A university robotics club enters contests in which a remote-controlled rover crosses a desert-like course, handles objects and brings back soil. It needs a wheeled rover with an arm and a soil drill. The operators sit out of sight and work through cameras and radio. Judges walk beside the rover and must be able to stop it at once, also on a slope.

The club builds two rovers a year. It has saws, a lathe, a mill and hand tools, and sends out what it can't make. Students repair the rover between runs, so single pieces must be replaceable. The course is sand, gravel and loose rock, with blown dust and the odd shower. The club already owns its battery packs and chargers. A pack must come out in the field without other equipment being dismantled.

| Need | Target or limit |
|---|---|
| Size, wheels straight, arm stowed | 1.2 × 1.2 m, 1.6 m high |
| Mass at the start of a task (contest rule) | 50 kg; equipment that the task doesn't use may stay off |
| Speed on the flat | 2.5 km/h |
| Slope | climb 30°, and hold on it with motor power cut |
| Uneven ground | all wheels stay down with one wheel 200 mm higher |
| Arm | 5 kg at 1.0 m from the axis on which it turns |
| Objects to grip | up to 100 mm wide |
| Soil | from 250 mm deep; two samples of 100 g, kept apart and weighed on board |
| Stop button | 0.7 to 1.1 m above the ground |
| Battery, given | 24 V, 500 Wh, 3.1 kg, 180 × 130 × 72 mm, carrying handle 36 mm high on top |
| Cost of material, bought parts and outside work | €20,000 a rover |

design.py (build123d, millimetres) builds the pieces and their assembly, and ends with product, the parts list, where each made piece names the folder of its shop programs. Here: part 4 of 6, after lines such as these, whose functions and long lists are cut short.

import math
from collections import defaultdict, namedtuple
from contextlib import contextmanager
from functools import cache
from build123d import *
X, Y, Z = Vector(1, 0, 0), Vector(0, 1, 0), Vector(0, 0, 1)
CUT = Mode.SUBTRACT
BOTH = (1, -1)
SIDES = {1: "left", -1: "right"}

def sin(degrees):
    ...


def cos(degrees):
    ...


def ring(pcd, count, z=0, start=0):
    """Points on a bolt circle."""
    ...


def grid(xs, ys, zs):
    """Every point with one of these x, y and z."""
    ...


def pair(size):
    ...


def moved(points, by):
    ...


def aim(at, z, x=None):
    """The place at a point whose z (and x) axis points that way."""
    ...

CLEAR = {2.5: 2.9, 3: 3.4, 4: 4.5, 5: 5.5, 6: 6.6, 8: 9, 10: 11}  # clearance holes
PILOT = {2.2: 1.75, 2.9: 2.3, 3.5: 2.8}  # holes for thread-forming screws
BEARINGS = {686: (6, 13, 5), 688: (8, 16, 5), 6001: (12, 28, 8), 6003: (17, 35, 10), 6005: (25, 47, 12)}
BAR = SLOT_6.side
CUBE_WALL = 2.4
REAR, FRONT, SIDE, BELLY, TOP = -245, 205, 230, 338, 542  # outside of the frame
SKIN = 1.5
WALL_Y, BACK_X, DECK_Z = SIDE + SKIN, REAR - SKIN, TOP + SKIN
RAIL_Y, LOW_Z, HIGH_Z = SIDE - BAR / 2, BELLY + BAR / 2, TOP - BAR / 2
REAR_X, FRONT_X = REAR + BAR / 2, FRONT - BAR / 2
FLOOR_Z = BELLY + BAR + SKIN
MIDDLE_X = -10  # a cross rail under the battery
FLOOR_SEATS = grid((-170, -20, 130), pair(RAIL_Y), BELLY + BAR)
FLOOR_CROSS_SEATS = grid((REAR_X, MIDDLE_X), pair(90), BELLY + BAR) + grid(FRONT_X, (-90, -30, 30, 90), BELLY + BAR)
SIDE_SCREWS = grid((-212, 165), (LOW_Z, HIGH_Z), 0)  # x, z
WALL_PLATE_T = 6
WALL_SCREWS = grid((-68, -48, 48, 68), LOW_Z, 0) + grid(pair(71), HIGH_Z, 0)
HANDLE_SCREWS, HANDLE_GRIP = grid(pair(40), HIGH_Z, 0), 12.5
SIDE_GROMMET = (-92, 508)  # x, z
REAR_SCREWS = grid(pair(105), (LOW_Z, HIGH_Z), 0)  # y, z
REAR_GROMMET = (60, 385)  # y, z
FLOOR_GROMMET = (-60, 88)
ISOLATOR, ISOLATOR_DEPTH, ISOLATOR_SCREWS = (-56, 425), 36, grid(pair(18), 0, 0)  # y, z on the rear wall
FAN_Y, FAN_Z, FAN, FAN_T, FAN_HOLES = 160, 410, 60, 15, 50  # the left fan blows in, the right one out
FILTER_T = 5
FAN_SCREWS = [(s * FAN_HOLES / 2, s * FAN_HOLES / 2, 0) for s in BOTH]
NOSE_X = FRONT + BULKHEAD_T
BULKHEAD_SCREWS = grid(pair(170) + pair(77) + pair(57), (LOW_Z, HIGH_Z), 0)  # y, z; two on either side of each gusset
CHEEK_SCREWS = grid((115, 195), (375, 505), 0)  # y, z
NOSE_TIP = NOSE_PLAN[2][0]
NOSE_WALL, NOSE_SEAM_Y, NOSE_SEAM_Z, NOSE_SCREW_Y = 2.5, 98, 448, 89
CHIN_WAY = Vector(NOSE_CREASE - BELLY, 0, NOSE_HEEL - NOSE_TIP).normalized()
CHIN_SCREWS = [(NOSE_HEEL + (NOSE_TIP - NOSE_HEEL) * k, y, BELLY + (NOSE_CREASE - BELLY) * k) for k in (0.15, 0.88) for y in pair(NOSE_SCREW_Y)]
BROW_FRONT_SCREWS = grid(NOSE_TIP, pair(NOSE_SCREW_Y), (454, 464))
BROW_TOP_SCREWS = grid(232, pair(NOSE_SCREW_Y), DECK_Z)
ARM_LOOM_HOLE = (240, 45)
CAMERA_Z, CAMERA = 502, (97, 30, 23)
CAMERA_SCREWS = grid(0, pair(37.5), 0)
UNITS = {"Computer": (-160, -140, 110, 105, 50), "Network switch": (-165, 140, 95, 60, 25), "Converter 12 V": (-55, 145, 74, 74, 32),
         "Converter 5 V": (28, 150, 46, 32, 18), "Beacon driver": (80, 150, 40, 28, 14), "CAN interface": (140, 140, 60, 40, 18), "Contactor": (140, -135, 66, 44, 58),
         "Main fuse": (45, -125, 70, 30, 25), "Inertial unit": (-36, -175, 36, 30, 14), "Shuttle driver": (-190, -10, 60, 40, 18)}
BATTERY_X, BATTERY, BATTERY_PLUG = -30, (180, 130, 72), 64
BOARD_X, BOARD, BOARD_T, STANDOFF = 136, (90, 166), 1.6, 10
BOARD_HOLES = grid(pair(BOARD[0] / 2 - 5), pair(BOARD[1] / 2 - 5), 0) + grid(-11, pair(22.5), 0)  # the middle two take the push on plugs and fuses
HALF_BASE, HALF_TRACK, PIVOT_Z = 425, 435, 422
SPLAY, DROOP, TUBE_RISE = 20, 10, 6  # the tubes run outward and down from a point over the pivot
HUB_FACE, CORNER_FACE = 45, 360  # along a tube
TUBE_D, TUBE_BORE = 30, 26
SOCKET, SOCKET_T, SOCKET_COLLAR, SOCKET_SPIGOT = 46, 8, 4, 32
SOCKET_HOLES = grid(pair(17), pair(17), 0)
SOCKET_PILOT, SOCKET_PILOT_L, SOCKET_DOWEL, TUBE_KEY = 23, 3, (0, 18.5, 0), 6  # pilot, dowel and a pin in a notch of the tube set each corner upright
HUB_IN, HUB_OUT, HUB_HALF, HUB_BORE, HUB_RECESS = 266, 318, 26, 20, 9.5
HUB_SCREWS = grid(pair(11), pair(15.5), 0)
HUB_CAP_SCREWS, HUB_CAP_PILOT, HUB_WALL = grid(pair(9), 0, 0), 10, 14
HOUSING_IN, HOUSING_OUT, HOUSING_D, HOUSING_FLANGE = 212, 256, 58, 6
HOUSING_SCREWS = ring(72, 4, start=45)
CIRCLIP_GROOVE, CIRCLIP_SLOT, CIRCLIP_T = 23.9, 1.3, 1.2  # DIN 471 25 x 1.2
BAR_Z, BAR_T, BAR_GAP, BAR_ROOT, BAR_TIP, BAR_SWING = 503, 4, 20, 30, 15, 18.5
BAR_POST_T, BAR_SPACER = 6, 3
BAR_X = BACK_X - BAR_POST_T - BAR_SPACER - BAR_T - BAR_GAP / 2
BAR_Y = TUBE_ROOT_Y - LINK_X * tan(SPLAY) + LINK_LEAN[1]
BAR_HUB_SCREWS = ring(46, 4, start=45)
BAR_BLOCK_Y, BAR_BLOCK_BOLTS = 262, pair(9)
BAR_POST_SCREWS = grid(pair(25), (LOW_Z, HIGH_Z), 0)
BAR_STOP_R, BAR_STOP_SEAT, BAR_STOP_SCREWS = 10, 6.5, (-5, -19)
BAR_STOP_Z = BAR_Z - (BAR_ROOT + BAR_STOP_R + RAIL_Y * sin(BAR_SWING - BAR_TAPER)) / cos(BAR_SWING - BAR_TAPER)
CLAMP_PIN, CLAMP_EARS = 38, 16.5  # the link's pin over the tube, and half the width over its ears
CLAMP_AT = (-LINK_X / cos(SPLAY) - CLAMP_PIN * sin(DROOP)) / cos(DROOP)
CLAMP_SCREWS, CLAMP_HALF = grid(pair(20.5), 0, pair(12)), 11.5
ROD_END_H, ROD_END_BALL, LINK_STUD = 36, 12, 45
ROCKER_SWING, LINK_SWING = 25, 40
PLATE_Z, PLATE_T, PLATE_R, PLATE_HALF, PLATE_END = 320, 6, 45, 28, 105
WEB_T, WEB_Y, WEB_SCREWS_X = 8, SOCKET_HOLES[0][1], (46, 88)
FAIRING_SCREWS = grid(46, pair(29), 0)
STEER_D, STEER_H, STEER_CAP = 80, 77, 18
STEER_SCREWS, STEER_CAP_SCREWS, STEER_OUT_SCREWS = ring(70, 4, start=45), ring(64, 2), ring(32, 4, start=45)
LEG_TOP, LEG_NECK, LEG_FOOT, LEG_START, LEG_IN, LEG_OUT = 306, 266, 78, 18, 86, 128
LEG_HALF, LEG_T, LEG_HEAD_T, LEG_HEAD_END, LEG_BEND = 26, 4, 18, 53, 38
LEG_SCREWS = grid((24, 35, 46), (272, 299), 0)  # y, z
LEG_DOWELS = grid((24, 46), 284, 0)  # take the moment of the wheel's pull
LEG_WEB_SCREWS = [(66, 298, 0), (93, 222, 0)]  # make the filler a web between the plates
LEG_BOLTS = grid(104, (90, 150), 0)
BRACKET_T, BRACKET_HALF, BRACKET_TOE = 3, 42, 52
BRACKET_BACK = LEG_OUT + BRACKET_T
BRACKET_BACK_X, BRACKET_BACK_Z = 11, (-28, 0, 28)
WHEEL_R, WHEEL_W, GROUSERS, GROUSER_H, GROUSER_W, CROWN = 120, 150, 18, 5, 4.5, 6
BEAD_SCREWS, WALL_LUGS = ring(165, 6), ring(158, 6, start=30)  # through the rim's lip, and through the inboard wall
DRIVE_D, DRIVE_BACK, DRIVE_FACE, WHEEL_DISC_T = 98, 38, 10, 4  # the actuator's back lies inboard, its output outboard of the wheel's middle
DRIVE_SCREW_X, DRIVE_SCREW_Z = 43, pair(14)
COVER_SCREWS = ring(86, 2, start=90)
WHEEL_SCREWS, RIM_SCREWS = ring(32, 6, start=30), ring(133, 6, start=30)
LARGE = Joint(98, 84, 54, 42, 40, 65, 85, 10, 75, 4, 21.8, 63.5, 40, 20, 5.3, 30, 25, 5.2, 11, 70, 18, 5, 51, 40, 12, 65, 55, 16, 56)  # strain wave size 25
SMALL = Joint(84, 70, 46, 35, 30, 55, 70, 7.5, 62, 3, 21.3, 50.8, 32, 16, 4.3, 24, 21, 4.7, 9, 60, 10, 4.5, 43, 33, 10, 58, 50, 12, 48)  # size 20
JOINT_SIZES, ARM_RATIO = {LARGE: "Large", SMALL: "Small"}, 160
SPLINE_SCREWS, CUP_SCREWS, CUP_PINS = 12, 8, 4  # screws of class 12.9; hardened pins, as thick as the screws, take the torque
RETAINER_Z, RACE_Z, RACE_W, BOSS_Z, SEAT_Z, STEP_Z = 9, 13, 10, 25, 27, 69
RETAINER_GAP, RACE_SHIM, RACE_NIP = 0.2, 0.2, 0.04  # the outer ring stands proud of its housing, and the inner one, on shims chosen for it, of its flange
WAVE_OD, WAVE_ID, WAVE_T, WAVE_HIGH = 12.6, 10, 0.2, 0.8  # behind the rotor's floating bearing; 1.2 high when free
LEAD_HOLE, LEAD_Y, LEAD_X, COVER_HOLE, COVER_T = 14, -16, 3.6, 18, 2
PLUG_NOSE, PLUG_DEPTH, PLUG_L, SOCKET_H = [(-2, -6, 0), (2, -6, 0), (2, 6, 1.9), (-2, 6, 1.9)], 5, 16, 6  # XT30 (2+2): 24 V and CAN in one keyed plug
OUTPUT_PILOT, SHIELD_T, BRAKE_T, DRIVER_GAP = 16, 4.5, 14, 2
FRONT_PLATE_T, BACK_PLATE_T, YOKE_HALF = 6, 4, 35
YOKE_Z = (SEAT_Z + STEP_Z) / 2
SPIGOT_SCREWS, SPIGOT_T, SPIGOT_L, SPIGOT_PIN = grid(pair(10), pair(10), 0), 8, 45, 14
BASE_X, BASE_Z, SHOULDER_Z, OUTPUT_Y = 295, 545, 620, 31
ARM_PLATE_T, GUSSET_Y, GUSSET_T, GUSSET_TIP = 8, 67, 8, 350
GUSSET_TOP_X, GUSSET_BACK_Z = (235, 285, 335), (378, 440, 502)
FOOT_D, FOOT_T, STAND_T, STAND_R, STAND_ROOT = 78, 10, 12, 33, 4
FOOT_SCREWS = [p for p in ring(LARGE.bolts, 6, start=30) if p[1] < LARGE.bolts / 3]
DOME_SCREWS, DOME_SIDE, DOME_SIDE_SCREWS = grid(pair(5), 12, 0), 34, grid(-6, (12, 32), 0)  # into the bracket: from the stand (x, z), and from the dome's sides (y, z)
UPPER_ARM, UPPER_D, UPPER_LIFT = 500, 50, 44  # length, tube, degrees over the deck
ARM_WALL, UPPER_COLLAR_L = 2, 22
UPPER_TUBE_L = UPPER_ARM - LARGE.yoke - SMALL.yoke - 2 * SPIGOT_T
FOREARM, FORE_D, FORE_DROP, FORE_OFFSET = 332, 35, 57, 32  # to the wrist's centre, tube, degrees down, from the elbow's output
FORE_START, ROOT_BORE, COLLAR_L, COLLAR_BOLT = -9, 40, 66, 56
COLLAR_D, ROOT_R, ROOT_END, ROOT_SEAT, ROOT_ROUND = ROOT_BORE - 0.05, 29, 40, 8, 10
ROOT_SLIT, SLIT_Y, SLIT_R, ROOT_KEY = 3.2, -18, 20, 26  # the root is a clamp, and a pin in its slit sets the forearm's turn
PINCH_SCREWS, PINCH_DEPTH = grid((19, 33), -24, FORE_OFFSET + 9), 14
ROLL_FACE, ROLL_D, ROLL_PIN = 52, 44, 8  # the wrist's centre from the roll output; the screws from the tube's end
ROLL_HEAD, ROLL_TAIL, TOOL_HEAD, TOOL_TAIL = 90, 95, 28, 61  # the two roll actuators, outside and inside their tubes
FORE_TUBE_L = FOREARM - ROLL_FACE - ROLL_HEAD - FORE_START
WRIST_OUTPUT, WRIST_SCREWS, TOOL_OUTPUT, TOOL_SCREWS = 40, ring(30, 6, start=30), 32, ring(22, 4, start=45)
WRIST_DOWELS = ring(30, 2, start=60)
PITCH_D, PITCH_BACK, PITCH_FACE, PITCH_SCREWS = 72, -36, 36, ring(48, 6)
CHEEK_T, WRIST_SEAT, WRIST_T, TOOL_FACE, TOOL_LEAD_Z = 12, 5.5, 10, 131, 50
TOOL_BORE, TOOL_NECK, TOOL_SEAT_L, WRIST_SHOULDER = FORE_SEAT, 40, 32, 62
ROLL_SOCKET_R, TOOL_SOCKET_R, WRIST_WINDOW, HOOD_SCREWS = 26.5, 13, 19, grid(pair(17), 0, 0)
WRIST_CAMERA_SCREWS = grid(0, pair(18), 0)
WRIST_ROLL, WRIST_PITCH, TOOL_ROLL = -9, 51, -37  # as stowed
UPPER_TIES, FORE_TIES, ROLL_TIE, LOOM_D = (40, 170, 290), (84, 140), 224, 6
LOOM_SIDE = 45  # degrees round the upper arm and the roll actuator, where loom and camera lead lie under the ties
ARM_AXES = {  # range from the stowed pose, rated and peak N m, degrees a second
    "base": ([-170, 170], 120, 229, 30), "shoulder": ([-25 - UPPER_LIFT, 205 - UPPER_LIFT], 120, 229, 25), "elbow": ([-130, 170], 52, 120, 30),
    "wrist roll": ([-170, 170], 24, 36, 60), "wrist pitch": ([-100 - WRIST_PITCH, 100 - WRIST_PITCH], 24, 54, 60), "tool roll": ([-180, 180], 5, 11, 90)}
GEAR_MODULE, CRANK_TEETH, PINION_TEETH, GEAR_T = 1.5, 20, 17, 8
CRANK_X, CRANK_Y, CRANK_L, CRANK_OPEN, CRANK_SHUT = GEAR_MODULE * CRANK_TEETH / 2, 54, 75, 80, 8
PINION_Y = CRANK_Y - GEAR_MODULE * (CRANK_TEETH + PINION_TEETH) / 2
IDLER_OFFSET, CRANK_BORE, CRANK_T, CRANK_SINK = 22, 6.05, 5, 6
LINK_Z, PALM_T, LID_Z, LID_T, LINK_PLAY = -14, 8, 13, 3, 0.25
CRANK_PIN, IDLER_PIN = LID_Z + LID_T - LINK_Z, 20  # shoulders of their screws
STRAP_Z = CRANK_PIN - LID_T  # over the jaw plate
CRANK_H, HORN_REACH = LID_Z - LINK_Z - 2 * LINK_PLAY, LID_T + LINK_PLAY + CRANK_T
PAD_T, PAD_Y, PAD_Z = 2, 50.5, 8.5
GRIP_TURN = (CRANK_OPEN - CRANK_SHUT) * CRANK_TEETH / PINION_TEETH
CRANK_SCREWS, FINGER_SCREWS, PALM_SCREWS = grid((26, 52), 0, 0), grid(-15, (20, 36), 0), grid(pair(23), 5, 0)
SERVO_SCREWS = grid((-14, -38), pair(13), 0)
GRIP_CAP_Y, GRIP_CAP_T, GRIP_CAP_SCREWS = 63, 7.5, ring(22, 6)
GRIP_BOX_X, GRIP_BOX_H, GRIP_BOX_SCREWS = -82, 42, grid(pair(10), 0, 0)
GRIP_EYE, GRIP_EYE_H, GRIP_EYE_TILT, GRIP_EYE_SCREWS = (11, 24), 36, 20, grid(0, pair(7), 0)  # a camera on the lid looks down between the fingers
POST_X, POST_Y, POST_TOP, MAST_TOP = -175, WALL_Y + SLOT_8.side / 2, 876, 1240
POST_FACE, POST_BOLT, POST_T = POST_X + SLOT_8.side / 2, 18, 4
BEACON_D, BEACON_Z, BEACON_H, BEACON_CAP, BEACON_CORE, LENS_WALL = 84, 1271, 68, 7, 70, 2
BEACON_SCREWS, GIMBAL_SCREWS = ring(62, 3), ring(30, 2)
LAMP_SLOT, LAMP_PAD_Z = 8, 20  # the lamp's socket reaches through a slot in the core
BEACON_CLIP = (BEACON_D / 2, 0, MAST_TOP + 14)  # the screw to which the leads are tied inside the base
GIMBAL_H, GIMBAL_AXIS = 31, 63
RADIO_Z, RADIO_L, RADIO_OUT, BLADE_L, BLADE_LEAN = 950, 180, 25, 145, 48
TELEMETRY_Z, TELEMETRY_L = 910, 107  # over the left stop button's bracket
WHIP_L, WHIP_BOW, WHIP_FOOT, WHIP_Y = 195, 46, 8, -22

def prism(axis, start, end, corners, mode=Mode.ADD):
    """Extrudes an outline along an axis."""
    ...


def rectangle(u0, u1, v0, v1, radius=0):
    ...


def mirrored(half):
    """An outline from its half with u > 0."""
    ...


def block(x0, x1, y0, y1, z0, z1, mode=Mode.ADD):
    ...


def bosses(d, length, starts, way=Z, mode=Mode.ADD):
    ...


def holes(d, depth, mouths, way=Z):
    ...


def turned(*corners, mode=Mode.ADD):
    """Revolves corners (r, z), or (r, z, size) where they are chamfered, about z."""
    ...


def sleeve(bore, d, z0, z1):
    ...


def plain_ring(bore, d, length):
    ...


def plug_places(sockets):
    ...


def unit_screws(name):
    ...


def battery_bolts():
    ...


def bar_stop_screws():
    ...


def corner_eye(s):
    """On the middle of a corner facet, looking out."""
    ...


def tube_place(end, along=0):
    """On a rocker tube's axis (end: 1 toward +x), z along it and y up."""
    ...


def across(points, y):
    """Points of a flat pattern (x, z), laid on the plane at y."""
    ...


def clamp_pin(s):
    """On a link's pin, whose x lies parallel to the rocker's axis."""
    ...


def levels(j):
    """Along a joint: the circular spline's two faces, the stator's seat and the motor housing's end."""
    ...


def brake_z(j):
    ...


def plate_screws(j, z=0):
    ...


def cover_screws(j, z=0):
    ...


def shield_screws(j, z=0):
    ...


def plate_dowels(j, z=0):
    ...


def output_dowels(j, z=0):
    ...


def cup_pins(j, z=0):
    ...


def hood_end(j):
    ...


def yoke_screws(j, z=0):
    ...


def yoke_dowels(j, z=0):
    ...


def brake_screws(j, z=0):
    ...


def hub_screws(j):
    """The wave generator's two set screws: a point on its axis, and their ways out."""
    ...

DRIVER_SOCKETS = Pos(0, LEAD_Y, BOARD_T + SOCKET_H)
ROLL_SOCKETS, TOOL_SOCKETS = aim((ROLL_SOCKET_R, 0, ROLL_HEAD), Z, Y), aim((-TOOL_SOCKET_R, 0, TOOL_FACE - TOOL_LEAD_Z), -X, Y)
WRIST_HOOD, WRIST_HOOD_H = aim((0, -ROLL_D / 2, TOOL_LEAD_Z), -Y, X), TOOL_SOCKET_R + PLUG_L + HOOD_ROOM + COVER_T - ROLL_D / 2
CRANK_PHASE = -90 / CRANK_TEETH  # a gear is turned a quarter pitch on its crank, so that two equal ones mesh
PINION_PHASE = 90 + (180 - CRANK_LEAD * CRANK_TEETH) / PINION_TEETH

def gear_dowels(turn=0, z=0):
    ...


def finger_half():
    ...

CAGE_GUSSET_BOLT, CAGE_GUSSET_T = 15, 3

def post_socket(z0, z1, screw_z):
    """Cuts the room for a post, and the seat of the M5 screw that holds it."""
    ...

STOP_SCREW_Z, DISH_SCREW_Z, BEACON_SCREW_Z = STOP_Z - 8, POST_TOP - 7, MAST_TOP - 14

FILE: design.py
@cache
def make_beacon_base():
    r, core, top = BEACON_D / 2, BEACON_CORE / 2, BEACON_Z + BEACON_H
    with BuildPart() as base:
        turned((0, MAST_TOP - 27), (27, MAST_TOP - 27, 2), (27, MAST_TOP + 4), (r, MAST_TOP + 4, 2), (r, BEACON_Z), (core, BEACON_Z), (core, top), (core - 2, top),
               (core - 2, BEACON_Z - 2.5), (r - 2.5, BEACON_Z - 2.5), (r - 2.5, MAST_TOP + 7), (0, MAST_TOP + 7))
        bosses(7, 12, moved(BEACON_SCREWS, Z * top), -Z)
        holes(PILOT[2.9], 12, moved(BEACON_SCREWS, Z * top), -Z)
        bosses(7, 5, moved([BEACON_CLIP], -X), -X)
        holes(PILOT[2.9], 6, [BEACON_CLIP], -X)
        post_socket(MAST_TOP - 27, MAST_TOP, BEACON_SCREW_Z)
        holes(LEAD_HOLE, 4, [(0, 33, MAST_TOP + 3.5)])
        block(-LAMP_SLOT / 2, LAMP_SLOT / 2, core - 4, core + 1, BEACON_Z + LAMP_PAD_Z - 12, top, CUT)
        turned((r - 0.5, BEACON_Z - 6), (r, BEACON_Z - 6.5), (r, BEACON_Z - 5.5), mode=CUT)  # seam
        holes(6.1, WHIP_FOOT, [(0, WHIP_Y, MAST_TOP - 27)])
        holes(4, 35, [(0, WHIP_Y, MAST_TOP - 27)])
    return base.part


@cache
def make_beacon_leds():
    with BuildPart() as leds:
        sleeve(BEACON_CORE + 0.2, BEACON_CORE + 1.6, 0, BEACON_H - 2)
        with Locations(*[(0, 0, 9 + 12 * k) for k in range(5)]), PolarLocations(BEACON_CORE / 2 + 1.5, 20):
            Box(2, 5, 5)
        block(1 - LAMP_SLOT / 2, LAMP_SLOT / 2 - 1, BEACON_CORE / 2 - 4, BEACON_CORE / 2 + 0.4, LAMP_PAD_Z - 5, LAMP_PAD_Z + 5)  # socket for 5 V and data
    return leds.part


def make_beacon_lens():
    return plain_ring(BEACON_D - 2 * LENS_WALL, BEACON_D, BEACON_H)


@cache
def make_beacon_cap():
    r = BEACON_D / 2
    with BuildPart() as cap:
        turned((5, 0), (r - 4, 0), (r - 4, -2), (r - 2.2, -2), (r - 2.2, 0), (r, 0), (r, BEACON_CAP, 1.5), (5, BEACON_CAP))
        holes(CLEAR[3], BEACON_CAP, BEACON_SCREWS + GIMBAL_SCREWS)
        holes(6.2, 4, moved(BEACON_SCREWS, Z * 3))
    return cap.part


@cache
def make_gimbal_base():
    with BuildPart() as base:
        turned((0, 0), (25, 0), (25, GIMBAL_H, 3), (0, GIMBAL_H))
        holes(3, 8, GIMBAL_SCREWS)
    return base.part


@cache
def make_gimbal_fork():
    with BuildPart() as fork:
        bosses(32, 7, [(0, 0, GIMBAL_H + 0.1)])
        for s in BOTH:
            prism("y", s * 12.1, s * 17, mirrored([(11, GIMBAL_H + 2), (11, GIMBAL_AXIS + 11, 10)]))
        holes(6.1, 40, [(0, -20, GIMBAL_AXIS)], Y)
    return fork.part


@cache
def make_gimbal_camera():
    with BuildPart() as camera:
        bosses(46, 24, [(0, -12, 0)], Y)
        bosses(6, 36, [(0, -18, 0)], Y)
        bosses(14, 6, [(20, 0, 0)], X)
        holes(9, 1, [(26, 0, 0)], -X)
    return camera.part


def radio_ears(length):
    return grid(0, 0, (-9, length + 9))


@cache
def make_radio():
    """Its back lies on x = 0."""
    with BuildPart() as radio:
        prism("z", 0, RADIO_L - 34, rectangle(0, 2 * RADIO_OUT - 6, -17, 17, 8))
        prism("y", -12, 12, [(RADIO_OUT - 10, RADIO_L - 35), (RADIO_OUT + 10, RADIO_L - 35), (RADIO_OUT + 10, RADIO_L), (RADIO_OUT - 10, RADIO_L)])
        block(0, POST_T, -8, 8, -17, RADIO_L - 17)
        holes(CLEAR[5], POST_T, radio_ears(RADIO_L - 34), X)
        holes(10, 2 * RADIO_OUT, moved(radio_ears(RADIO_L - 34), X * POST_T)[1:], X)
    return radio.part


@cache
def make_antenna_blade():
    """Leans toward +y from its foot on z = 0."""
    up, out = BLADE_L * cos(BLADE_LEAN), BLADE_L * sin(BLADE_LEAN)
    with BuildPart() as blade:
        prism("x", -9, 9, [(0.5, 0), (11, 0), (out + 6, up - 6, 2), (out + 1, up - 0.5, 2), (0.5, 2)])
    return blade.part


@cache
def make_whip_antenna():
    """Rises along z from its plug and bows toward +x."""
    r = WHIP_L / math.radians(WHIP_BOW)
    with BuildPart() as whip:
        with BuildLine(Plane.XZ) as path:
            CenterArc((r, 0), r, 180, -WHIP_BOW)
        with BuildSketch():
            Circle(1.3)
        sweep(path=path.line)
        bosses(6, WHIP_FOOT + 10, [(0, 0, -WHIP_FOOT)])
        for angle in (0.7 * WHIP_BOW, WHIP_BOW - 1):
            bosses(14, 13, [(r - r * cos(angle), 0, r * sin(angle))], (sin(angle), 0, cos(angle)))
    return whip.part


@cache
def make_telemetry_radio():
    with BuildPart() as radio:
        prism("z", 0, TELEMETRY_L, rectangle(0, 24, -19, 19, 3))
        block(0, POST_T, -8, 8, -17, TELEMETRY_L + 17)
        holes(CLEAR[5], POST_T, radio_ears(TELEMETRY_L), X)
    return radio.part


# ---- Assembly: each function below fits one group of pieces, in the order of the bench
PLACES, BODIES, ORDER = defaultdict(list), defaultdict(list), [[]]
JOINS, JOINTS, LOOPS, COUPLES, STOPS, DRIVES, WHEELS, SCREWS = [], [], [], [], [], [], [], {}
HERE, FLIP = Location(), aim((0, 0, 0), -Z, Y)
SCREW_STANDARDS = {"Cap": "ISO4762 M", "Button": "ISO7380 M", "Tapping": "TAPPING "}


def numbers(vector):
    return [round(v, 4) + 0.0 for v in vector]


class Site:
    """A frame of reference on one body, where copies are set down."""

    def __init__(self, body, place=HERE):
        self.body, self.place = body, place

    def at(self, place):
        return Site(self.body, self.place * place)

    def on(self, body):
        return Site(body, self.place)

    def point(self, p=(0, 0, 0)):
        return numbers((self.place * Pos(Vector(p))).position)

    def way(self, v):
        return numbers(((self.place * Pos(Vector(v))).position - self.place.position).normalized())

    def add(self, piece, place=HERE):
        PLACES[piece].append(self.place * place)
        copy = f"{piece}-{len(PLACES[piece])}"
        BODIES[self.body].append(copy)
        return copy

    def step(self, copies, way=Z, travel=80, **more):
        ORDER[-1].append({"put": list(copies), **(more if "path" in more else {"from": self.way(way), "travel": travel, **more})})
        return copies

    def put(self, piece, *places, way=Z, travel=80):
        copies = self.step([self.add(piece, place) for place in places or [HERE]], way, travel)
        return copies if len(copies) > 1 else copies[0]

    def screws(self, kind, d, length, heads, way=Z, depth=2):
        """Screws whose heads bear on these points, so deep in their holes, and look that way."""
        piece = f"{kind} screw {'' if kind == 'Tapping' else 'M'}{d}x{length}"
        SCREWS[piece] = {"bought": f"{SCREW_STANDARDS[kind]}{d}x{length}", "finish": "zinc steel"}
        return self.put(piece, *[aim(p, way) for p in heads], way=way, travel=length + depth)

    def bolts(self, kind, d, length, heads, way, grip):
        self.screws(kind, d, length, heads, way)
        self.put(f"Lock nut M{d}", *[aim(p, -way) for p in moved(heads, way * -grip)], way=-way, travel=length - grip + 2)

    def clinch_nuts(self, sheet, points):
        """Pressed into a sheet from below."""
        join("press", sheet, *self.put("Clinch nut", *[aim(p, -Z) for p in points], way=-Z, travel=10))

    def dowels(self, piece, seat, mouths, way, proud):
        """Pressed into the holes of a seat, from which they stand out that way."""
        length = int(piece.split("x")[1]) if "x" in piece else 12
        pins = self.put(piece, *[aim(Vector(p) + way * proud, -way) for p in mouths], way=way, travel=length + 2)
        join("press", seat, *pins)
        return pins

    def slot_nuts(self, points, way, along, piece="Slot nut M4"):
        """Hammer nuts, each dropped into its slot and turned a quarter."""
        for p in points:
            copy = self.add(piece, aim(p, way, along.cross(way)))
            self.step([copy], way, 10, turn={"at": self.point(p), "axis": self.way(way), "angle": 90})

    def bearing(self, number, place, inner_body, way=Z):
        """The outer ring goes on this body; gives both rings."""
        return self.step([self.add(f"Outer ring {number}", place), self.on(inner_body).add(f"Inner ring {number}", place)], way, 60)

    def joint(self, name, moves, axis=Z, span=None, at=(0, 0, 0), kind="hinge", **more):
        JOINTS.append({"name": name, "type": kind, "on": self.body, "moves": moves, "at": self.point(at), "axis": self.way(axis), **({"range": span} if span else {}), **more})

    @contextmanager
    def group(self, name, way=Z, travel=120, **more):
        """What is fitted inside is built aside, and then comes as one."""
        ORDER.append([])
        yield
        steps = ORDER.pop()
        ORDER[-1].append({"group": name, "steps": steps})
        self.step(["@" + name], way, travel, **more)


def join(how, copy, *others):
    JOINS.extend([copy, other, how] for other in others)


def drive(joint, by, rated, peak, speed, **more):
    DRIVES.append({"joint": joint, "by": list(by), "rated": rated, "peak": peak, "speed": speed, **more})


def level(points, z):
    return [(x, y, z) for x, y, _ in points]


def upright_at(x, points):
    """Points of a flat pattern (y, z), laid on the plane at x."""
    return [(x, y, z) for y, z, _ in points]


def fit_cube(site, at, ways, way):
    """A corner cube whose profiles leave along three ways."""
    a, b, c = ways
    site.put("Corner cube", aim(at, c, a if a.cross(b).dot(c) > 0 else b), way=way, travel=30)


def cube_screws(site, ends):
    for at, way in ends:
        site.screws("Button", 5, 12, [Vector(at) + way * (BAR / 2 - CUBE_WALL)], -way)


def fit_gusset(corner):
    """Between two profiles, whose faces run along x and y."""
    corner.slot_nuts([(CAGE_GUSSET_BOLT, 0, 0)], Y, X)
    corner.slot_nuts([(0, CAGE_GUSSET_BOLT, 0)], X, Y)
    corner.put("Cage gusset", way=X + Y, travel=30)
    corner.screws("Button", 4, 8, [(CAGE_GUSSET_BOLT, CAGE_GUSSET_T, 0)], Y, 22)
    corner.screws("Button", 4, 8, [(CAGE_GUSSET_T, CAGE_GUSSET_BOLT, 0)], X, 22)


def fit_frame_ring(body, z, up):
    body.put("Long rail", *[aim((REAR + BAR, y, z), X, Y) for y in pair(RAIL_Y)])
    corners = [((x, s * RAIL_Y, z), X * inward, Y * -s) for x, inward in ((REAR_X, 1), (FRONT_X, -1)) for s in BOTH]
    for at, along, over in corners:
        fit_cube(body, at, (along, over, up), -along)
    body.put("Cross rail", *[aim((x, BAR - SIDE, z), Y, X) for x in (REAR_X, FRONT_X)])
    cube_screws(body, [(at, way) for at, *ways in corners for way in ways])


def fit_frame(body):
    fit_frame_ring(body, LOW_Z, Z)
    body.put("Cross rail", aim((MIDDLE_X, BAR - SIDE, LOW_Z), Y, X))
    for s in BOTH:
        fit_gusset(body.at(aim((MIDDLE_X + BAR / 2, s * (SIDE - BAR), LOW_Z), Z * -s, X)))
    body.slot_nuts(FLOOR_SEATS, Z, X)
    body.slot_nuts(FLOOR_CROSS_SEATS, Z, Y)
    with body.group("floor"):
        body.clinch_nuts(body.put("Floor", Pos(0, 0, BELLY + BAR)), level(battery_bolts(), BELLY + BAR))
    body.screws("Button", 4, 6, level(FLOOR_SEATS + FLOOR_CROSS_SEATS, FLOOR_Z))
    fit_grommet(body, Pos(*FLOOR_GROMMET, BELLY + BAR))
    posts = grid((REAR_X, FRONT_X), pair(RAIL_Y), BELLY + BAR)
    body.put("Rear post", *[aim(p, Z, Y) for p in posts[:2]])
    body.put("Front post", *[Pos(p) for p in posts[2:]])
    cube_screws(body, [(p, Z) for p in level(posts, LOW_Z)])
    with body.group("upper frame"):
        fit_frame_ring(body, HIGH_Z, -Z)
    cube_screws(body, [(p, -Z) for p in level(posts, HIGH_Z)])


def fit_grommet(site, place, piece="Grommet"):
    grommet = site.add(piece, place)
    ORDER[-1].append({"put": [grommet], "in_place": "threaded"})  # squeezed into its hole with the fingers
    return grommet


def fit_nose(body):
    body.slot_nuts(upright_at(FRONT, BULKHEAD_SCREWS), X, Y)
    with body.group("bulkhead", X):
        body.put("Bulkhead", aim((FRONT, 0, 0), X, Y), way=X)
        body.put("Arm gusset", *[aim((0, y + GUSSET_T / 2, 0), -Y, X) for y in pair(GUSSET_Y)], way=X)
        body.screws("Cap", 5, 16, grid(FRONT, pair(GUSSET_Y), GUSSET_BACK_Z), -X)
    body.screws("Button", 4, 8, upright_at(NOSE_X, BULKHEAD_SCREWS), X)
    turntable = body.at(aim((BASE_X, 0, BASE_Z), -Z, X))
    with body.group("arm base", Z, 260):
        fit_arm_joint("base", LARGE, turntable, "turret", 0, False)
        turntable.put("Arm plate", Pos(0, 0, SEAT_Z) * Rot(180, 0, 0), way=-Z)
        turntable.screws("Cap", 3, 16, plate_screws(LARGE, SEAT_Z - ARM_PLATE_T), -Z)
        fit_joint_cover(LARGE, turntable)
    body.screws("Button", 5, 20, grid(GUSSET_TOP_X, pair(GUSSET_Y), BASE_Z - SEAT_Z + ARM_PLATE_T))
    fit_grommet(body, Pos(*ARM_LOOM_HOLE, BASE_Z - SEAT_Z), "Plate grommet")
    for s, piece in ((1, "Left cheek"), (-1, "Right cheek")):
        cheek = body.put(piece, way=X, travel=200)
        body.screws("Tapping", 3.5, 13, [(FRONT, s * y, z) for y, z, _ in CHEEK_SCREWS], -X)
        join("glue", cheek, body.at(corner_eye(s)).put("Corner camera", travel=20))
    body.put("Chin", way=CHIN_WAY)
    body.screws("Tapping", 2.9, 9.5, CHIN_SCREWS, CHIN_WAY)
    with body.group("brow"):
        brow = body.put("Brow")
        fit_grommet(body, Pos(*ARM_LOOM_HOLE, DECK_Z - NOSE_WALL), "Brow grommet")
        body.put("Depth camera", Pos(NOSE_TIP, 0, CAMERA_Z), way=X)
        body.screws("Button", 4, 8, moved(CAMERA_SCREWS, Vector(NOSE_TIP - NOSE_WALL, 0, CAMERA_Z)), -X)
        join("glue", brow, body.put("Camera bezel", aim((NOSE_TIP + CAMERA[2] - 2, 0, CAMERA_Z), X, Y), way=X))
    body.screws("Tapping", 2.9, 9.5, BROW_FRONT_SCREWS, X)
    body.screws("Tapping", 2.9, 9.5, BROW_TOP_SCREWS)


def fit_electronics(body):
    floor = body.at(Pos(0, 0, FLOOR_Z))
    for name, (x, y, *_) in UNITS.items():
        floor.put(name, Pos(x, y), travel=200)
        floor.screws("Button", 4, 8, moved(unit_screws(name), Vector(x, y, -SKIN)), -Z)
    board = floor.at(Pos(BOARD_X, 0))
    board.put("Standoff", *[Pos(p) for p in BOARD_HOLES], travel=200)
    board.screws("Button", 3, 6, level(BOARD_HOLES, -SKIN), -Z)
    board.put("Power board", Pos(0, 0, STANDOFF), travel=200)
    board.screws("Button", 3, 6, level(BOARD_HOLES, STANDOFF + BOARD_T))
    floor.put("Battery", Pos(BATTERY_X, 0), travel=200)
    floor.put("Battery clamp", *[Pos(BATTERY_X, 0) * Rot(0, 0, turn) for turn in (0, 180)], travel=200)
    floor.screws("Button", 4, 10, level(battery_bolts(), 5))


def fit_side_wall(body, s):
    out = Y * s
    post_bolts = grid(POST_FACE + POST_BOLT, (LOW_Z, HIGH_Z), 0)
    body.slot_nuts(across(SIDE_SCREWS + WALL_SCREWS + HANDLE_SCREWS + post_bolts, s * SIDE), out, X)
    sheet = aim((0, WALL_Y if s > 0 else -SIDE, 0), -Y, X)
    body.put("Side panel", sheet, way=out)
    body.screws("Button", 4, 6, across(SIDE_SCREWS, s * WALL_Y), out)
    fit_grommet(body, sheet * Pos(*SIDE_GROMMET))
    wall = body.at(aim((0, s * WALL_Y, 0), out, X * -s))
    wall.put("Wall plate")
    wall.screws("Button", 4, 12, level(WALL_SCREWS, WALL_PLATE_T))
    wall.put("Handle", Pos(0, 0, WALL_PLATE_T))
    wall.screws("Cap", 4, 25, level(HANDLE_SCREWS, WALL_PLATE_T + HANDLE_GRIP))

def fit_rear_wall(body):
    body.slot_nuts(upright_at(REAR, REAR_SCREWS + BAR_POST_SCREWS), -X, Y)
    wall = body.at(aim((BACK_X, 0, 0), X, Y))
    with wall.group("rear wall", -Z):
        wall.put("Rear panel")
        wall.put("Fan", *[Pos(y, FAN_Z, SKIN) for y in pair(FAN_Y)])
        wall.put("Fan filter", *[Pos(y, FAN_Z, -FILTER_T) for y in pair(FAN_Y)], way=-Z)
        wall.screws("Button", 4, 16, [p for y in pair(FAN_Y) for p in moved(FAN_SCREWS, Vector(y, FAN_Z, -FILTER_T))], -Z)
        wall.put("Isolator", Pos(*ISOLATOR, SKIN))
        wall.screws("Button", 4, 8, moved(ISOLATOR_SCREWS, Vector(ISOLATOR)), -Z)
        fit_grommet(wall, Pos(*REAR_GROMMET))
    wall.screws("Button", 4, 6, REAR_SCREWS, -Z)
    wall.put("Bar post", Pos(0, 0, -BAR_POST_T), way=-Z)
    wall.screws("Button", 4, 12, level(BAR_POST_SCREWS, -BAR_POST_T), -Z)
    seats = [aim((BACK_X, y, BAR_STOP_Z), -X, -Y) for y in pair(RAIL_Y)]
    stops = body.put("Bar stop", *seats, way=-X)
    body.put("Lock nut M5", *[seat * Pos(0, y, BAR_STOP_SEAT) for seat in seats for y in BAR_STOP_SCREWS], way=-X, travel=40)
    for head in level(bar_stop_screws(), SKIN + BAR):
        wall.screws("Button", 5, 35, [head])
    return stops


def side_frame(s):
    return Pos(0, 0, PIVOT_Z) * Rot(0, 0, 0 if s > 0 else 180)


def plate_frame(end):
    return aim((end * HALF_BASE, HALF_TRACK, PLATE_Z - PIVOT_Z), Z, (-end * cos(SPLAY), -sin(SPLAY), 0))


def steering_frame(end):
    return plate_frame(end) * Pos(0, 0, PLATE_T) * Rot(0, 0, 0 if end > 0 else 180)


def leg_frame(end):
    return Pos(end * HALF_BASE, HALF_TRACK, -PIVOT_Z) * Rot(0, 0, 180)


def corner_name(s, end):
    return f"{'front' if s * end > 0 else 'rear'} {SIDES[s]}"


def fit_tube_socket(site, name, way):
    with site.group(name, way, 80):
        socket = site.put("Tube socket")
        dowel = site.put("Dowel 3x6", Pos(SOCKET_DOWEL) * Pos(0, 0, -3), way=-Z, travel=10)
        key = site.put("Dowel 3x6", aim((TUBE_D / 2 - 6, 0, SOCKET_T + SOCKET_COLLAR + TUBE_KEY), X), way=X, travel=10)
    join("press", socket, dowel, key)
    return socket


def fit_rocker(body, s):
    name = f"{SIDES[s]} rocker"
    rocker = body.at(side_frame(s)).on(name)
    pivot = rocker.on(body.body).at(aim((0, HOUSING_IN, 0), Y, X))
    with pivot.group(f"{name} pivot"):
        housing = pivot.put("Pivot housing")
        bearings = [pivot.bearing(6005, HERE, name, -Z), pivot.bearing(6005, Pos(0, 0, HOUSING_OUT - HOUSING_IN - BEARINGS[6005][2]), name)]
        shaft = pivot.on(name).put("Pivot shaft")
        clip = pivot.on(name).put("Pivot circlip", Pos(0, 0, -CIRCLIP_T), way=-Z, travel=10)
    join("press", housing, *[outer for outer, _ in bearings])
    join("press", shaft, *[inner for _, inner in bearings])
    join("snap", clip, shaft)
    pivot.screws("Cap", 5, 12, level(HOUSING_SCREWS, WALL_Y + WALL_PLATE_T + HOUSING_FLANGE - HOUSING_IN))
    body.joint(name, name, Y, [-ROCKER_SWING, ROCKER_SWING], (0, s * HUB_IN, PIVOT_Z), holds_by="load")
    rocker.put("Rocker hub", way=Y)
    rocker.screws("Cap", 5, 50, across(HUB_SCREWS, HUB_OUT - HUB_RECESS), Y)
    cap = rocker.at(aim((0, HUB_OUT, 0), Y, X))
    cap.put("Hub cap")
    cap.screws("Button", 3, 10, level(HUB_CAP_SCREWS, 3))
    for end in BOTH:
        root, tip = rocker.at(tube_place(end, HUB_FACE)), rocker.at(tube_place(end, CORNER_FACE))
        inner = fit_tube_socket(root, f"{corner_name(s, end)} inner socket", Z)
        root.screws("Cap", 4, 20, level(SOCKET_HOLES, SOCKET_T))
        tube = root.put("Rocker tube", Pos(0, 0, SOCKET_T + SOCKET_COLLAR))
        join("glue", tube, inner, fit_tube_socket(tip.at(Rot(0, 180, 0)), f"{corner_name(s, end)} outer socket", -Z))
        plate = rocker.at(plate_frame(end))
        join("press", tip.put("Corner upright"), fit_grommet(tip, HERE, "Corner grommet"))
        with tip.group(f"{corner_name(s, end)} plate"):
            plate.put("Corner plate")
            plate.put("Corner web", *[aim((0, y + WEB_T / 2, 0), -Y, X) for y in pair(WEB_Y)])
            plate.screws("Button", 4, 12, grid(WEB_SCREWS_X, pair(WEB_Y), 0), -Z)
        for head in level(SOCKET_HOLES, -SOCKET_T):
            tip.screws("Cap", 4, 20, [head], -Z)
        join("glue", tube, tip.put("Tube gusset", way=-Y))
        plate.put("Corner fairing", way=(-sin(DROOP), 0, cos(DROOP)))
        plate.screws("Tapping", 3.5, 13, FAIRING_SCREWS, -Z)
        fit_corner(rocker, s, end)
        if s * end < 0:
            clamp = rocker.at(tube_place(end, CLAMP_AT))
            clamp.put(f"{SIDES[s].title()} link clamp", way=Y)
            clamp.put("Clamp cap", Rot(0, 0, 180), way=-Y)
            clamp.bolts("Cap", 4, 30, moved(CLAMP_SCREWS, Y * CLAMP_HALF), Y, 2 * CLAMP_HALF)


def fit_corner(rocker, s, end):
    name = corner_name(s, end)
    steering, leg = rocker.at(steering_frame(end)), rocker.at(leg_frame(end)).on(f"{name} leg")
    actuator = steering.step([steering.add("Steering actuator"), leg.add("Steering output", Pos(0, 0, PLATE_Z + PLATE_T))])
    steering.screws("Button", 4, 12, level(STEER_SCREWS, -PLATE_T), -Z)
    steering.put("Steering cap", Pos(0, 0, STEER_H))
    steering.screws("Cap", 3, 20, level(STEER_CAP_SCREWS, STEER_H + STEER_CAP - 4))
    steering.joint(f"{name} steering", leg.body, Z, [-100, 100])
    drive(f"{name} steering", actuator, 15, 45, 90)
    leg.put("Steering disc", Pos(0, 0, LEG_TOP), way=-Z)
    head = leg.put("Leg head", way=-Z)
    leg.screws("Cap", 5, 40, level(STEER_OUT_SCREWS, LEG_TOP - LEG_HEAD_T), -Z)
    for side in BOTH:
        face = side * (LEG_HALF + LEG_T)
        plate = leg.put("Leg plate", aim((LEG_HALF if side > 0 else face, 0, 0), X, Y), way=X * side)
        join("press", plate, *leg.dowels("Dowel", head, upright_at(face, LEG_DOWELS), X * side, 0))
        leg.screws("Button", 3, 10, upright_at(face, LEG_SCREWS), X * side)
        if side > 0:
            leg.put("Leg filler", way=-X)
        leg.screws("Tapping", 3.5, 13, upright_at(face, LEG_WEB_SCREWS), X * side)
    axle, half = leg.at(Pos(0, 0, WHEEL_R)), LEG_HALF + LEG_T + BRACKET_T
    axle.put("Motor bracket", way=X)
    axle.put("Motor bracket", Rot(0, 180, 0), way=-X)
    leg.bolts("Cap", 5, 75, upright_at(half, LEG_BOLTS), X, 2 * half)
    axle.screws("Tapping", 3.5, 13, grid(pair(BRACKET_BACK_X), BRACKET_BACK + BRACKET_T, BRACKET_BACK_Z), Y)
    hub = axle.at(aim((0, 0, 0), -Y, X))
    wheel = hub.on(f"{name} wheel")
    with hub.group(f"{name} drive"):
        actuator = hub.step([hub.add("Wheel actuator"), wheel.add("Wheel output")])
        hub.put("Motor cover", way=-Z)
        hub.screws("Cap", 4, 12, level(COVER_SCREWS, -DRIVE_BACK - 4), -Z)
    hub.screws("Button", 4, 10, grid(pair(DRIVE_SCREW_X), DRIVE_SCREW_Z, -DRIVE_BACK - BRACKET_T), -Z)
    with hub.group(f"{name} wheel", Z, 180):
        wheel.put("Rim")
        tyre = wheel.put("Tyre", way=-Z, travel=160)
        wheel.screws("Tapping", 2.9, 13, level(BEAD_SCREWS, WHEEL_W / 2))
        join("glue", tyre, wheel.put("Tyre wall", Pos(0, 0, -WHEEL_W / 2), way=-Z, travel=20))  # polyurethane adhesive, as under a shoe: all round the lap and on each web's end
        wheel.screws("Tapping", 2.9, 9.5, level(WALL_LUGS, -WHEEL_W / 2), -Z)
        wheel.put("Wheel disc", Pos(0, 0, DRIVE_FACE))
        wheel.screws("Tapping", 3.5, 13, level(RIM_SCREWS, DRIVE_FACE + WHEEL_DISC_T))
    wheel.put("Wheel cap", Pos(0, 0, DRIVE_FACE + WHEEL_DISC_T))
    wheel.screws("Cap", 4, 16, level(WHEEL_SCREWS, DRIVE_FACE + WHEEL_DISC_T + 3))
    hub.joint(wheel.body, wheel.body, Z * s)
    drive(wheel.body, actuator, 10, 25, 396, brake=True)  # without current the brake holds 13 N m; a slope of 30 degrees asks 8
    WHEELS.append([wheel.body, tyre])


def fit_differential(body, stops):
    bar = body.on("differential bar").at(aim((BAR_X, 0, BAR_Z), -X, Y))
    face, tips = BAR_GAP / 2 + BAR_T, {}
    for s in BOTH:
        rocker, name = f"{SIDES[s]} rocker", f"{SIDES[s]} link"
        pin = Site(rocker, side_frame(s) * tube_place(-s, CLAMP_AT) * clamp_pin(s))
        tips[s] = X * s * BAR_Y
        link = Vector(bar.point(tips[s])) - Vector(pin.point())
        low, high = Site(name, aim(pin.point(), -link, link.cross(Vector(pin.way(X))))), Site(name, aim(bar.point(tips[s]), link, link.cross(X)))
        length = link.length
        with body.group(name):
            low.step([low.add("Rod end"), pin.add("Rod end ball", aim((0, 0, 0), X))])
            high.put("Link stud", Pos(0, 0, (LINK_STUD - length) / 2))
            high.put("Jam nut", Pos(0, 0, ROD_END_H - length))
            high.put("Jam nut", Pos(0, 0, -ROD_END_H) * FLIP)
            high.step([high.add("Rod end"), bar.add("Rod end ball", Pos(tips[s]))])
        pin.put("Ball spacer", *[aim(X * side * ROD_END_BALL / 2, X * side) for side in BOTH], way=Z, travel=30)
        pin.bolts("Cap", 8, 45, [X * -s * CLAMP_EARS], X * -s, 2 * CLAMP_EARS)
        pin.joint(name, name, Y, [-LINK_SWING, LINK_SWING], kind="ball", holds_by="load")
        LOOPS.append({"between": [name, bar.body], "at": high.point(), "axis": [1, 0, 0], "type": "ball"})
    with body.group("differential bar"):
        hub = bar.put("Bar hub")
        inside = face - BEARINGS[6001][2]
        bearings = [bar.bearing(6001, Pos(0, 0, -face), body.body, -Z)]
        bar.on(body.body).put("Bar sleeve", Pos(0, 0, -inside))
        bearings.append(bar.bearing(6001, Pos(0, 0, inside), body.body))
        plate = bar.put("Bar plate", Pos(0, 0, BAR_GAP / 2))
        bar.screws("Button", 4, 10, level(BAR_HUB_SCREWS, face))
        bar.put("Bar block", *[Pos(x, 0) for x in pair(BAR_BLOCK_Y)], way=-Z)
        bar.put("Bar plate", Pos(0, 0, -face), way=-Z)
        bar.screws("Button", 4, 10, level(BAR_HUB_SCREWS, -face), -Z)
        bar.bolts("Button", 4, 35, grid(pair(BAR_BLOCK_Y), BAR_BLOCK_BOLTS, face), Z, 2 * face)
    join("press", hub, *[outer for outer, _ in bearings])
    axle = bar.on(body.body)
    axle.put("Bar spacer", Pos(0, 0, -face - BAR_SPACER), Pos(0, 0, face), way=-Y)
    axle.put("Bar pin", Pos(0, 0, -face - BAR_SPACER - BAR_POST_T))
    body.put("Lock nut M10", aim((REAR, 0, BAR_Z), X), way=X, travel=40)
    for s in BOTH:
        bar.put("Ball spacer", *[aim(tips[s] + Z * side * ROD_END_BALL / 2, Z * side) for side in BOTH], way=X * s, travel=30)
        bar.bolts("Cap", 8, 40, [tips[s] + Z * face], Z, 2 * face)
    axle.joint(bar.body, bar.body, Z, [-BAR_SWING, BAR_SWING], holds_by="load")
    STOPS.extend({"joint": bar.body, "at": s * BAR_SWING, "between": [plate, stop]} for s, stop in zip(BOTH, stops))


def fit_plugs(sockets, unit):
    join("press", unit, *sockets.put("Loom plug", *plug_places(HERE), travel=PLUG_L))


def fit_arm_joint(name, j, case, output_body, turn, case_moves):
    """A strain wave joint without its cover; turn: its output's bolt circle from its case's."""
    size = JOINT_SIZES[j]
    output, rotor = case.on(output_body).at(Rot(0, 0, turn)), case.on(f"{name} rotor")
    seat, _, stator_z, end = levels(j)
    nose = case.put(f"{size} gear housing")
    case.dowels("Dowel 4x10", nose, plate_dowels(j, SEAT_Z), -Z, 5)
    race = Pos(0, 0, RACE_Z)
    outer, inner = case.step([case.add(f"{size} outer race", race), output.add(f"{size} inner race", race)], -Z)
    with output.group(f"{name} flange", -Z, 80):
        flange = output.put(f"{size} output flange")
        output.dowels("Dowel", flange, output_dowels(j), -Z, 6)
        output.put(f"{size} race shim", Pos(0, 0, RACE_Z - RACE_SHIM), travel=20)
    join("glue", nose, outer)
    join("glue", flange, inner)
    retainer = case.put(f"{size} retainer", Pos(0, 0, RETAINER_Z), way=-Z)
    join("press", retainer, case.put(f"{size} lip seal", Pos(0, 0, RETAINER_Z), way=-Z))
    output.put(f"{size} race washer", Pos(0, 0, RACE_Z + RACE_W))
    cup = output.put(f"{size} flexspline", Pos(0, 0, BOSS_Z))
    output.dowels(f"Cup pin {j.screw}x{j.boss_screw}", flange, cup_pins(j, BOSS_Z), Z, j.boss_t)
    output.screws("Cap", j.screw, j.boss_screw, ring(j.boss_pcd, CUP_SCREWS, BOSS_Z + j.boss_t))
    output.put("Wave washer", Pos(0, 0, BOSS_Z - WAVE_HIGH), travel=20)
    case.put(f"{size} circular spline", Pos(0, 0, seat))
    housing = case.put(f"{size} motor housing")
    case.screws("Cap", j.screw, j.stack_screw, ring(j.pcd, SPLINE_SCREWS, RETAINER_Z), -Z)
    with rotor.group(f"{name} rotor"):
        shaft = rotor.put(f"{size} rotor shaft")
        plug = rotor.put(f"{size} wave generator", Pos(0, 0, seat), way=-Z)
        centre, ways = hub_screws(j)
        for way in ways:
            rotor.put(f"Set screw M{j.screw}x{2 * j.screw}", aim(centre + Z * seat + way * (j.shaft / 2 + 2 * j.screw), way), way=way, travel=10)
        magnets = rotor.put(f"{size} rotor", Pos(0, 0, stator_z))
        front = output.bearing(686, Pos(0, 0, BOSS_Z), rotor.body, -Z)  # both are pressed on by their inner rings, and then only slide into their bores
        back = case.bearing(688, Pos(0, 0, end - 1.5), rotor.body)
    stator = case.put(f"{size} stator", Pos(0, 0, stator_z))
    shield = case.put(f"{size} end shield", Pos(0, 0, end))
    case.screws("Cap", 3, 10, shield_screws(j, brake_z(j)))
    brake = case.at(Pos(0, 0, brake_z(j)))
    brake.step([brake.add(f"{size} brake"), brake.on(rotor.body).add(f"{size} brake disc")])
    join("glue", shaft, magnets, brake.on(rotor.body).put("Encoder magnet", Pos(0, 0, BRAKE_T)))
    join("glue", housing, stator)
    join("press", shaft, front[1], back[1])
    join("glue", shield, back[0])
    board = brake.at(Pos(0, 0, BRAKE_T + DRIVER_GAP))
    driver = board.put("Joint driver")
    board.screws("Button", 3, 22, brake_screws(j, BOARD_T))
    fit_plugs(board.at(DRIVER_SOCKETS), driver)
    span, rated, peak, speed = ARM_AXES[name]
    if case_moves:
        output.joint(name, case.body, Z, span)
    else:
        case.joint(name, output.body, Z, span)
    case.joint(rotor.body, rotor.body)
    COUPLES.append({"follows": rotor.body, "drive": name, "ratio": ARM_RATIO if case_moves else -ARM_RATIO, "between": [plug, cup], "unit": True})
    drive(name, (stator, magnets), rated, peak, speed, brake=True)


def fit_joint_cover(j, case):
    cover = case.put(f"{JOINT_SIZES[j]} joint cover")
    case.screws("Cap", 3, 16, cover_screws(j, brake_z(j) + 4))
    join("press", cover, fit_grommet(case, Pos(0, LEAD_Y, hood_end(j) - COVER_T), "Cover grommet"))


def fit_yoke(j, case):
    """Plates, yoke and cover; gives the spigot for the upper arm's tube."""
    size = JOINT_SIZES[j]
    case.put(f"{size} front plate", Pos(0, 0, SEAT_Z - FRONT_PLATE_T), way=-Z)
    case.screws("Cap", 3, 12, plate_screws(j, SEAT_Z - FRONT_PLATE_T), -Z)
    yoke = case.put(f"{size} yoke", way=X)
    join("press", yoke, *case.put("Dowel", *[Pos(p) for p in yoke_dowels(j, SEAT_Z - FRONT_PLATE_T)], way=-Z, travel=14))
    case.screws("Cap", 4, 16, yoke_screws(j, SEAT_Z - FRONT_PLATE_T), -Z)
    case.put(f"{size} back plate", Pos(0, 0, STEP_Z))
    case.screws("Cap", 4, 12, yoke_screws(j, STEP_Z + BACK_PLATE_T))
    fit_joint_cover(j, case)
    seat = case.at(aim((j.yoke, 0, YOKE_Z), X, Y))
    spigot = seat.put("Arm spigot")
    seat.screws("Cap", 5, 16, level(SPIGOT_SCREWS, 6), depth=SPIGOT_L)
    return spigot


def radial_screws(site, d, length, r, z):
    for way in (X, Y, -X, -Y):
        site.screws("Button", d, length, [way * r + Z * z], way)


SHOULDER = aim((BASE_X, OUTPUT_Y, SHOULDER_Z), Y, (-cos(UPPER_LIFT), 0, sin(UPPER_LIFT)))
UPPER_TUBE = SHOULDER * aim((LARGE.yoke + SPIGOT_T, 0, YOKE_Z), X, Y)
ELBOW = SHOULDER * Pos(UPPER_ARM, 0) * Rot(0, 0, 180)
FORE_ROOT = ELBOW * Rot(0, 0, FORE_DROP - UPPER_LIFT) * Rot(180, 0, 0)
FORE_TUBE = FORE_ROOT * aim((FORE_START, 0, FORE_OFFSET), X, Z)
WRIST = FORE_ROOT * aim((FOREARM, 0, FORE_OFFSET), X, -Y) * Rot(0, 0, WRIST_ROLL)
HAND = WRIST * Rot(WRIST_PITCH, 0, 0)
TOOL = HAND * Pos(0, 0, TOOL_FACE) * Rot(0, 0, TOOL_ROLL)
GRIPPER = TOOL * Rot(90, 0, 0)
ROLL_CASE, TOOL_CASE = Pos(0, 0, FORE_TUBE_L + ROLL_HEAD) * FLIP, Pos(0, 0, TOOL_FACE) * FLIP  # on the forearm's tube, and on the hand


def fit_ties(site, piece, tube, heights):
    for z in heights:
        tie = site.add(piece, Pos(0, 0, z))
        ORDER[-1].append({"put": [tie], "in_place": "tied"})
        join("tie", tie, tube)


def fit_arm():
    turret = Site("turret", Pos(BASE_X, 0, BASE_Z))
    stand = turret.at(aim((0, OUTPUT_Y, FOOT_T), -Y, X))
    turret.put("Shoulder stand")
    turret.screws("Cap", 5, 18, level(FOOT_SCREWS, FOOT_T))
    dome = turret.at(Pos(0, OUTPUT_Y - STAND_T, FOOT_T))
    dome.put("Dome bracket", way=X)
    stand.screws("Tapping", 3.5, 19, DOME_SCREWS, -Z)
    with turret.group("arm", path=[[0, 8, 0], [0, 0, 300]]):
        fit_upper_arm()
        fit_forearm()
        fit_gripper(Site("gripper", GRIPPER))
    stand.screws("Cap", 5, 20, moved(ring(LARGE.bolts, 6, STAND_T), Y * (SHOULDER_Z - BASE_Z - FOOT_T)))
    dome.step([dome.add("Shoulder dome")], path=[[0, -12, 0], [0, 0, 12], [60, 0, 120]])
    for s in BOTH:
        dome.screws("Tapping", 2.9, 9.5, upright_at(s * DOME_SIDE, DOME_SIDE_SCREWS), X * s)


def fit_upper_arm():
    shoulder, elbow = Site("upper arm", SHOULDER), Site("upper arm", ELBOW)
    fit_arm_joint("shoulder", LARGE, shoulder, "turret", 30 - UPPER_LIFT, True)
    first = fit_yoke(LARGE, shoulder)
    upper = Site("upper arm", UPPER_TUBE)
    tube = upper.put("Upper arm tube")
    join("glue", tube, first, upper.put("Upper arm collar", travel=UPPER_TUBE_L + 10))
    radial_screws(upper, 4, 8, UPPER_D / 2 + ARM_WALL, SPIGOT_PIN)
    collar = upper.put("Upper arm collar", Pos(0, 0, UPPER_TUBE_L) * FLIP)
    with upper.group("elbow"):
        fit_arm_joint("elbow", SMALL, elbow, "forearm", FORE_DROP - UPPER_LIFT, False)
        join("glue", tube, collar, fit_yoke(SMALL, elbow))
    radial_screws(upper, 4, 8, UPPER_D / 2 + ARM_WALL, UPPER_TUBE_L - SPIGOT_PIN)
    fit_ties(upper.at(Rot(0, 0, LOOM_SIDE)), "Upper arm tie", tube, UPPER_TIES)


def fit_forearm():
    root, fore = Site("forearm", FORE_ROOT), Site("forearm", FORE_TUBE)
    clamp = root.put("Forearm root")
    root.screws("Button", 5, 16, ring(SMALL.bolts, 6, ROOT_SEAT, 30), depth=50)
    with fore.group("forearm tube"):
        tube = fore.put("Forearm tube")
        collar = fore.put("Forearm collar", way=-Z)
        fore.bolts("Cap", 4, 45, [(COLLAR_D / 2, 0, COLLAR_BOLT)], X, COLLAR_D)
        join("press", collar, fore.put("Dowel 3x6", aim((0, FORE_D / 2, ROOT_KEY - FORE_START), Y), way=Y, travel=10))
    root.screws("Cap", 4, 20, PINCH_SCREWS, depth=14)
    join("glue", tube, collar)
    join("clamp", clamp, collar)
    wrist, hand, tool = Site("wrist", WRIST), Site("hand", HAND), Site("gripper", TOOL)
    roll = fore.step([fore.add("Roll actuator", ROLL_CASE), wrist.add("Roll output", Pos(0, 0, -ROLL_FACE) * Rot(180, 0, 60))], Z, 110)
    join("glue", tube, roll[0])
    radial_screws(fore, 3, 8, FORE_D / 2, FORE_TUBE_L - ROLL_PIN)
    fit_plugs(fore.at(ROLL_CASE * ROLL_SOCKETS), roll[0])
    fit_ties(fore.at(Rot(0, 0, 90)), "Forearm tie", tube, FORE_TIES)
    fit_ties(fore.at(Rot(0, 0, LOOM_SIDE)), "Roll tie", roll[0], [ROLL_TIE])
    with wrist.group("wrist bracket", Z, 80):  # each link takes its dowels on the bench, so no press force passes an actuator's bearing
        wrist.dowels("Dowel 4x10", wrist.put("Wrist bracket"), level(WRIST_DOWELS, -ROLL_FACE), -Z, 5)
    wrist.screws("Cap", 4, 16, level(WRIST_SCREWS, WRIST_T - ROLL_FACE))
    face = aim((PITCH_FACE, 0, 0), -X, Y)
    pitch = wrist.step([wrist.add("Pitch actuator", face), hand.add("Pitch output", face * Rot(0, 0, 60)), wrist.add("Pitch socket", aim((PITCH_BACK, 0, 0), -X, Y))], X)
    wrist.screws("Button", 4, 16, upright_at(PITCH_BACK - WRIST_T, PITCH_SCREWS), -X)
    with hand.group("wrist arm", X, 80):
        neck = hand.put("Wrist arm", way=X)
        hand.dowels("Dowel 4x10", neck, upright_at(PITCH_FACE, WRIST_DOWELS), -X, 5)
    hand.screws("Cap", 4, 12, upright_at(PITCH_FACE + WRIST_SEAT, WRIST_SCREWS), X, 8)
    camera = hand.at(aim((PITCH_FACE + CHEEK_T, 0, 0), X, Z))
    camera.put("Wrist camera")
    camera.screws("Button", 3, 8, level(WRIST_CAMERA_SCREWS, 2.5))
    spin = hand.step([hand.add("Tool actuator", TOOL_CASE), tool.add("Tool output", FLIP)], Z, 110)
    join("glue", neck, spin[0])
    radial_screws(hand, 3, 10, TOOL_NECK / 2, TOOL_FACE - TOOL_HEAD - ROLL_PIN)
    fit_plugs(hand.at(TOOL_CASE * TOOL_SOCKETS), spin[0])
    hood = hand.at(WRIST_HOOD)
    join("press", hood.put("Wrist hood", travel=20), fit_grommet(hood, Pos(0, 0, WRIST_HOOD_H - COVER_T), "Cover grommet"))
    hood.screws("Button", 3, 8, level(HOOD_SCREWS, COVER_T))
    for name, site, moves, axis, by in (("wrist roll", wrist.on("forearm"), wrist, Z, roll), ("wrist pitch", wrist, hand, X, pitch[:2]), ("tool roll", hand, tool, Z, spin)):
        span, *rating = ARM_AXES[name]
        site.joint(name, moves.body, axis, span)
        drive(name, by, *rating, brake=True)


def fit_gripper(palm):
    palm.put("Palm", way=Y)
    palm.screws("Cap", 4, 12, across(TOOL_SCREWS, 10 - 4.2), Y)
    palm.put("Palm plate", Pos(0, 0, LINK_Z - PALM_T), way=-Z)
    low, gears, cranks = LINK_Z + LINK_PLAY, LID_Z - LINK_PLAY - CRANK_T - GEAR_T, {}
    for s in BOTH:
        side, turn = SIDES[-s], Rot(0, 0, 90 - s * CRANK_OPEN)
        pivot, offset = Vector(s * CRANK_X, CRANK_Y), Vector(s * IDLER_OFFSET, -IDLER_OFFSET)
        reach = Vector(s * sin(CRANK_OPEN), cos(CRANK_OPEN)) * CRANK_L
        crank, idler = palm.on(f"{side} crank").at(Pos(pivot) * turn), palm.on(f"{side} idler").at(Pos(pivot + offset) * turn)
        jaw = palm.on(f"{side} jaw").at(Pos(pivot + reach + Z * LINK_Z))
        with crank.group(crank.body):
            lever = crank.put("Finger crank", Pos(0, 0, gears + GEAR_T))
            pins = crank.dowels("Dowel 4x10", lever, gear_dowels(CRANK_PHASE, gears + GEAR_T), -Z, 5)
            cranks[s] = crank.put("Finger gear", Pos(0, 0, gears) * Rot(0, 0, CRANK_PHASE), way=-Z, travel=20)
            join("press", cranks[s], *pins)
            crank.put("Crank body", Pos(0, 0, low), way=-Z)
            crank.screws("Cap", 3, 20, level(CRANK_SCREWS, low + CRANK_SINK), -Z, CRANK_SINK + 2)
        idler.put("Finger idler", Pos(0, 0, low))
        palm.put("Idler pin", Pos(pivot + offset + Z * LINK_Z), travel=35)
        jaw.put("Jaw plate", Pos(0, 0, -PALM_T / 2) * Rot(0, 90 - s * 90, 0), way=-Z)
        finger = jaw.at(Pos(s * FINGER_SCREWS[0][0], 0))
        tip = finger.put("Finger tip")
        finger.screws("Tapping", 3.5, 19, [(0, y, -PALM_T) for _, y, _ in FINGER_SCREWS], -Z)
        jaw.put("Crank spacer", Pos(offset + Z * IDLER_PIN), travel=10)
        jaw.put("Jaw strap", Pos(0, 0, STRAP_Z + LID_T / 2) * Rot(0, 90 - s * 90, 0), travel=10)
        jaw.put("Crank pin", HERE, Pos(offset), travel=45)
        finger.screws("Tapping", 2.9, 13, [(0, y, CRANK_PIN) for _, y, _ in FINGER_SCREWS])
        join("glue", tip, finger.put("Finger pad", aim((-s * finger_half(), PAD_Y, PAD_Z), X * -s, Z), way=X * -s, travel=20))
        palm.joint(crank.body, crank.body, Z * s, at=pivot)
        palm.joint(idler.body, idler.body, Z * s, at=pivot + offset)
        crank.joint(jaw.body, jaw.body, Z * s, at=X * CRANK_L)
        LOOPS.append({"between": [jaw.body, idler.body], "at": jaw.point(offset), "axis": jaw.way(Z)})
    lid = palm.at(Pos(0, 0, LID_Z))
    servo = lid.at(Pos(-CRANK_X, PINION_Y, LID_T))
    horn = servo.on("gripper pinion").at(Rot(0, 0, PINION_PHASE))
    with lid.group("gripper lid"):
        lid.put("Gripper lid")
        actuator = servo.step([servo.add("Gripper servo"), horn.add("Servo horn")])
        servo.screws("Button", 3, 8, level(SERVO_SCREWS, -LID_T), -Z)
        pinion = horn.put("Finger pinion", Pos(0, 0, -HORN_REACH - GEAR_T), way=-Z)
        horn.put("Pinion washer", Pos(0, 0, -HORN_REACH - GEAR_T - 1), way=-Z, travel=10)
        horn.screws("Button", 4, 8, [(0, 0, -HORN_REACH - GEAR_T - 1)], -Z)
        controller = lid.put("Gripper controller", Pos(GRIP_BOX_X, PINION_Y, LID_T))
        whip = lid.put("Whip antenna", Pos(GRIP_BOX_X, PINION_Y, LID_T + GRIP_BOX_H) * Rot(0, 0, 200), travel=12)
        join("press", controller, whip)  # screwed on its SMA socket
        lid.screws("Button", 3, 8, moved(GRIP_BOX_SCREWS, Vector(GRIP_BOX_X, PINION_Y)), -Z)
        lid.put("Gripper camera", Pos(*GRIP_EYE, LID_T))
        lid.screws("Button", 3, 8, moved(GRIP_EYE_SCREWS, Vector(GRIP_EYE)), -Z)
    lid.screws("Cap", 4, 35, level(PALM_SCREWS, LID_T))
    palm.put("Crank pin", *[Pos(x, CRANK_Y, LINK_Z) for x in pair(CRANK_X)], travel=45)
    lid.put("Gripper cap", Pos(0, GRIP_CAP_Y, LID_T), travel=20)
    lid.screws("Cap", 2.5, 10, moved(GRIP_CAP_SCREWS, Vector(0, GRIP_CAP_Y, LID_T + GRIP_CAP_T)))
    servo.joint("grip", horn.body, Z, [0, GRIP_TURN])
    drive("grip", actuator, 7, 13, 30)  # 13 N m squeeze 100 N on each finger, and the worm then holds it without current
    COUPLES.append({"follows": "left crank", "drive": "grip", "ratio": PINION_TEETH / CRANK_TEETH, "between": [cranks[-1], pinion]})
    COUPLES.append({"follows": "right crank", "drive": "left crank", "ratio": 1, "between": [cranks[1], cranks[-1]]})
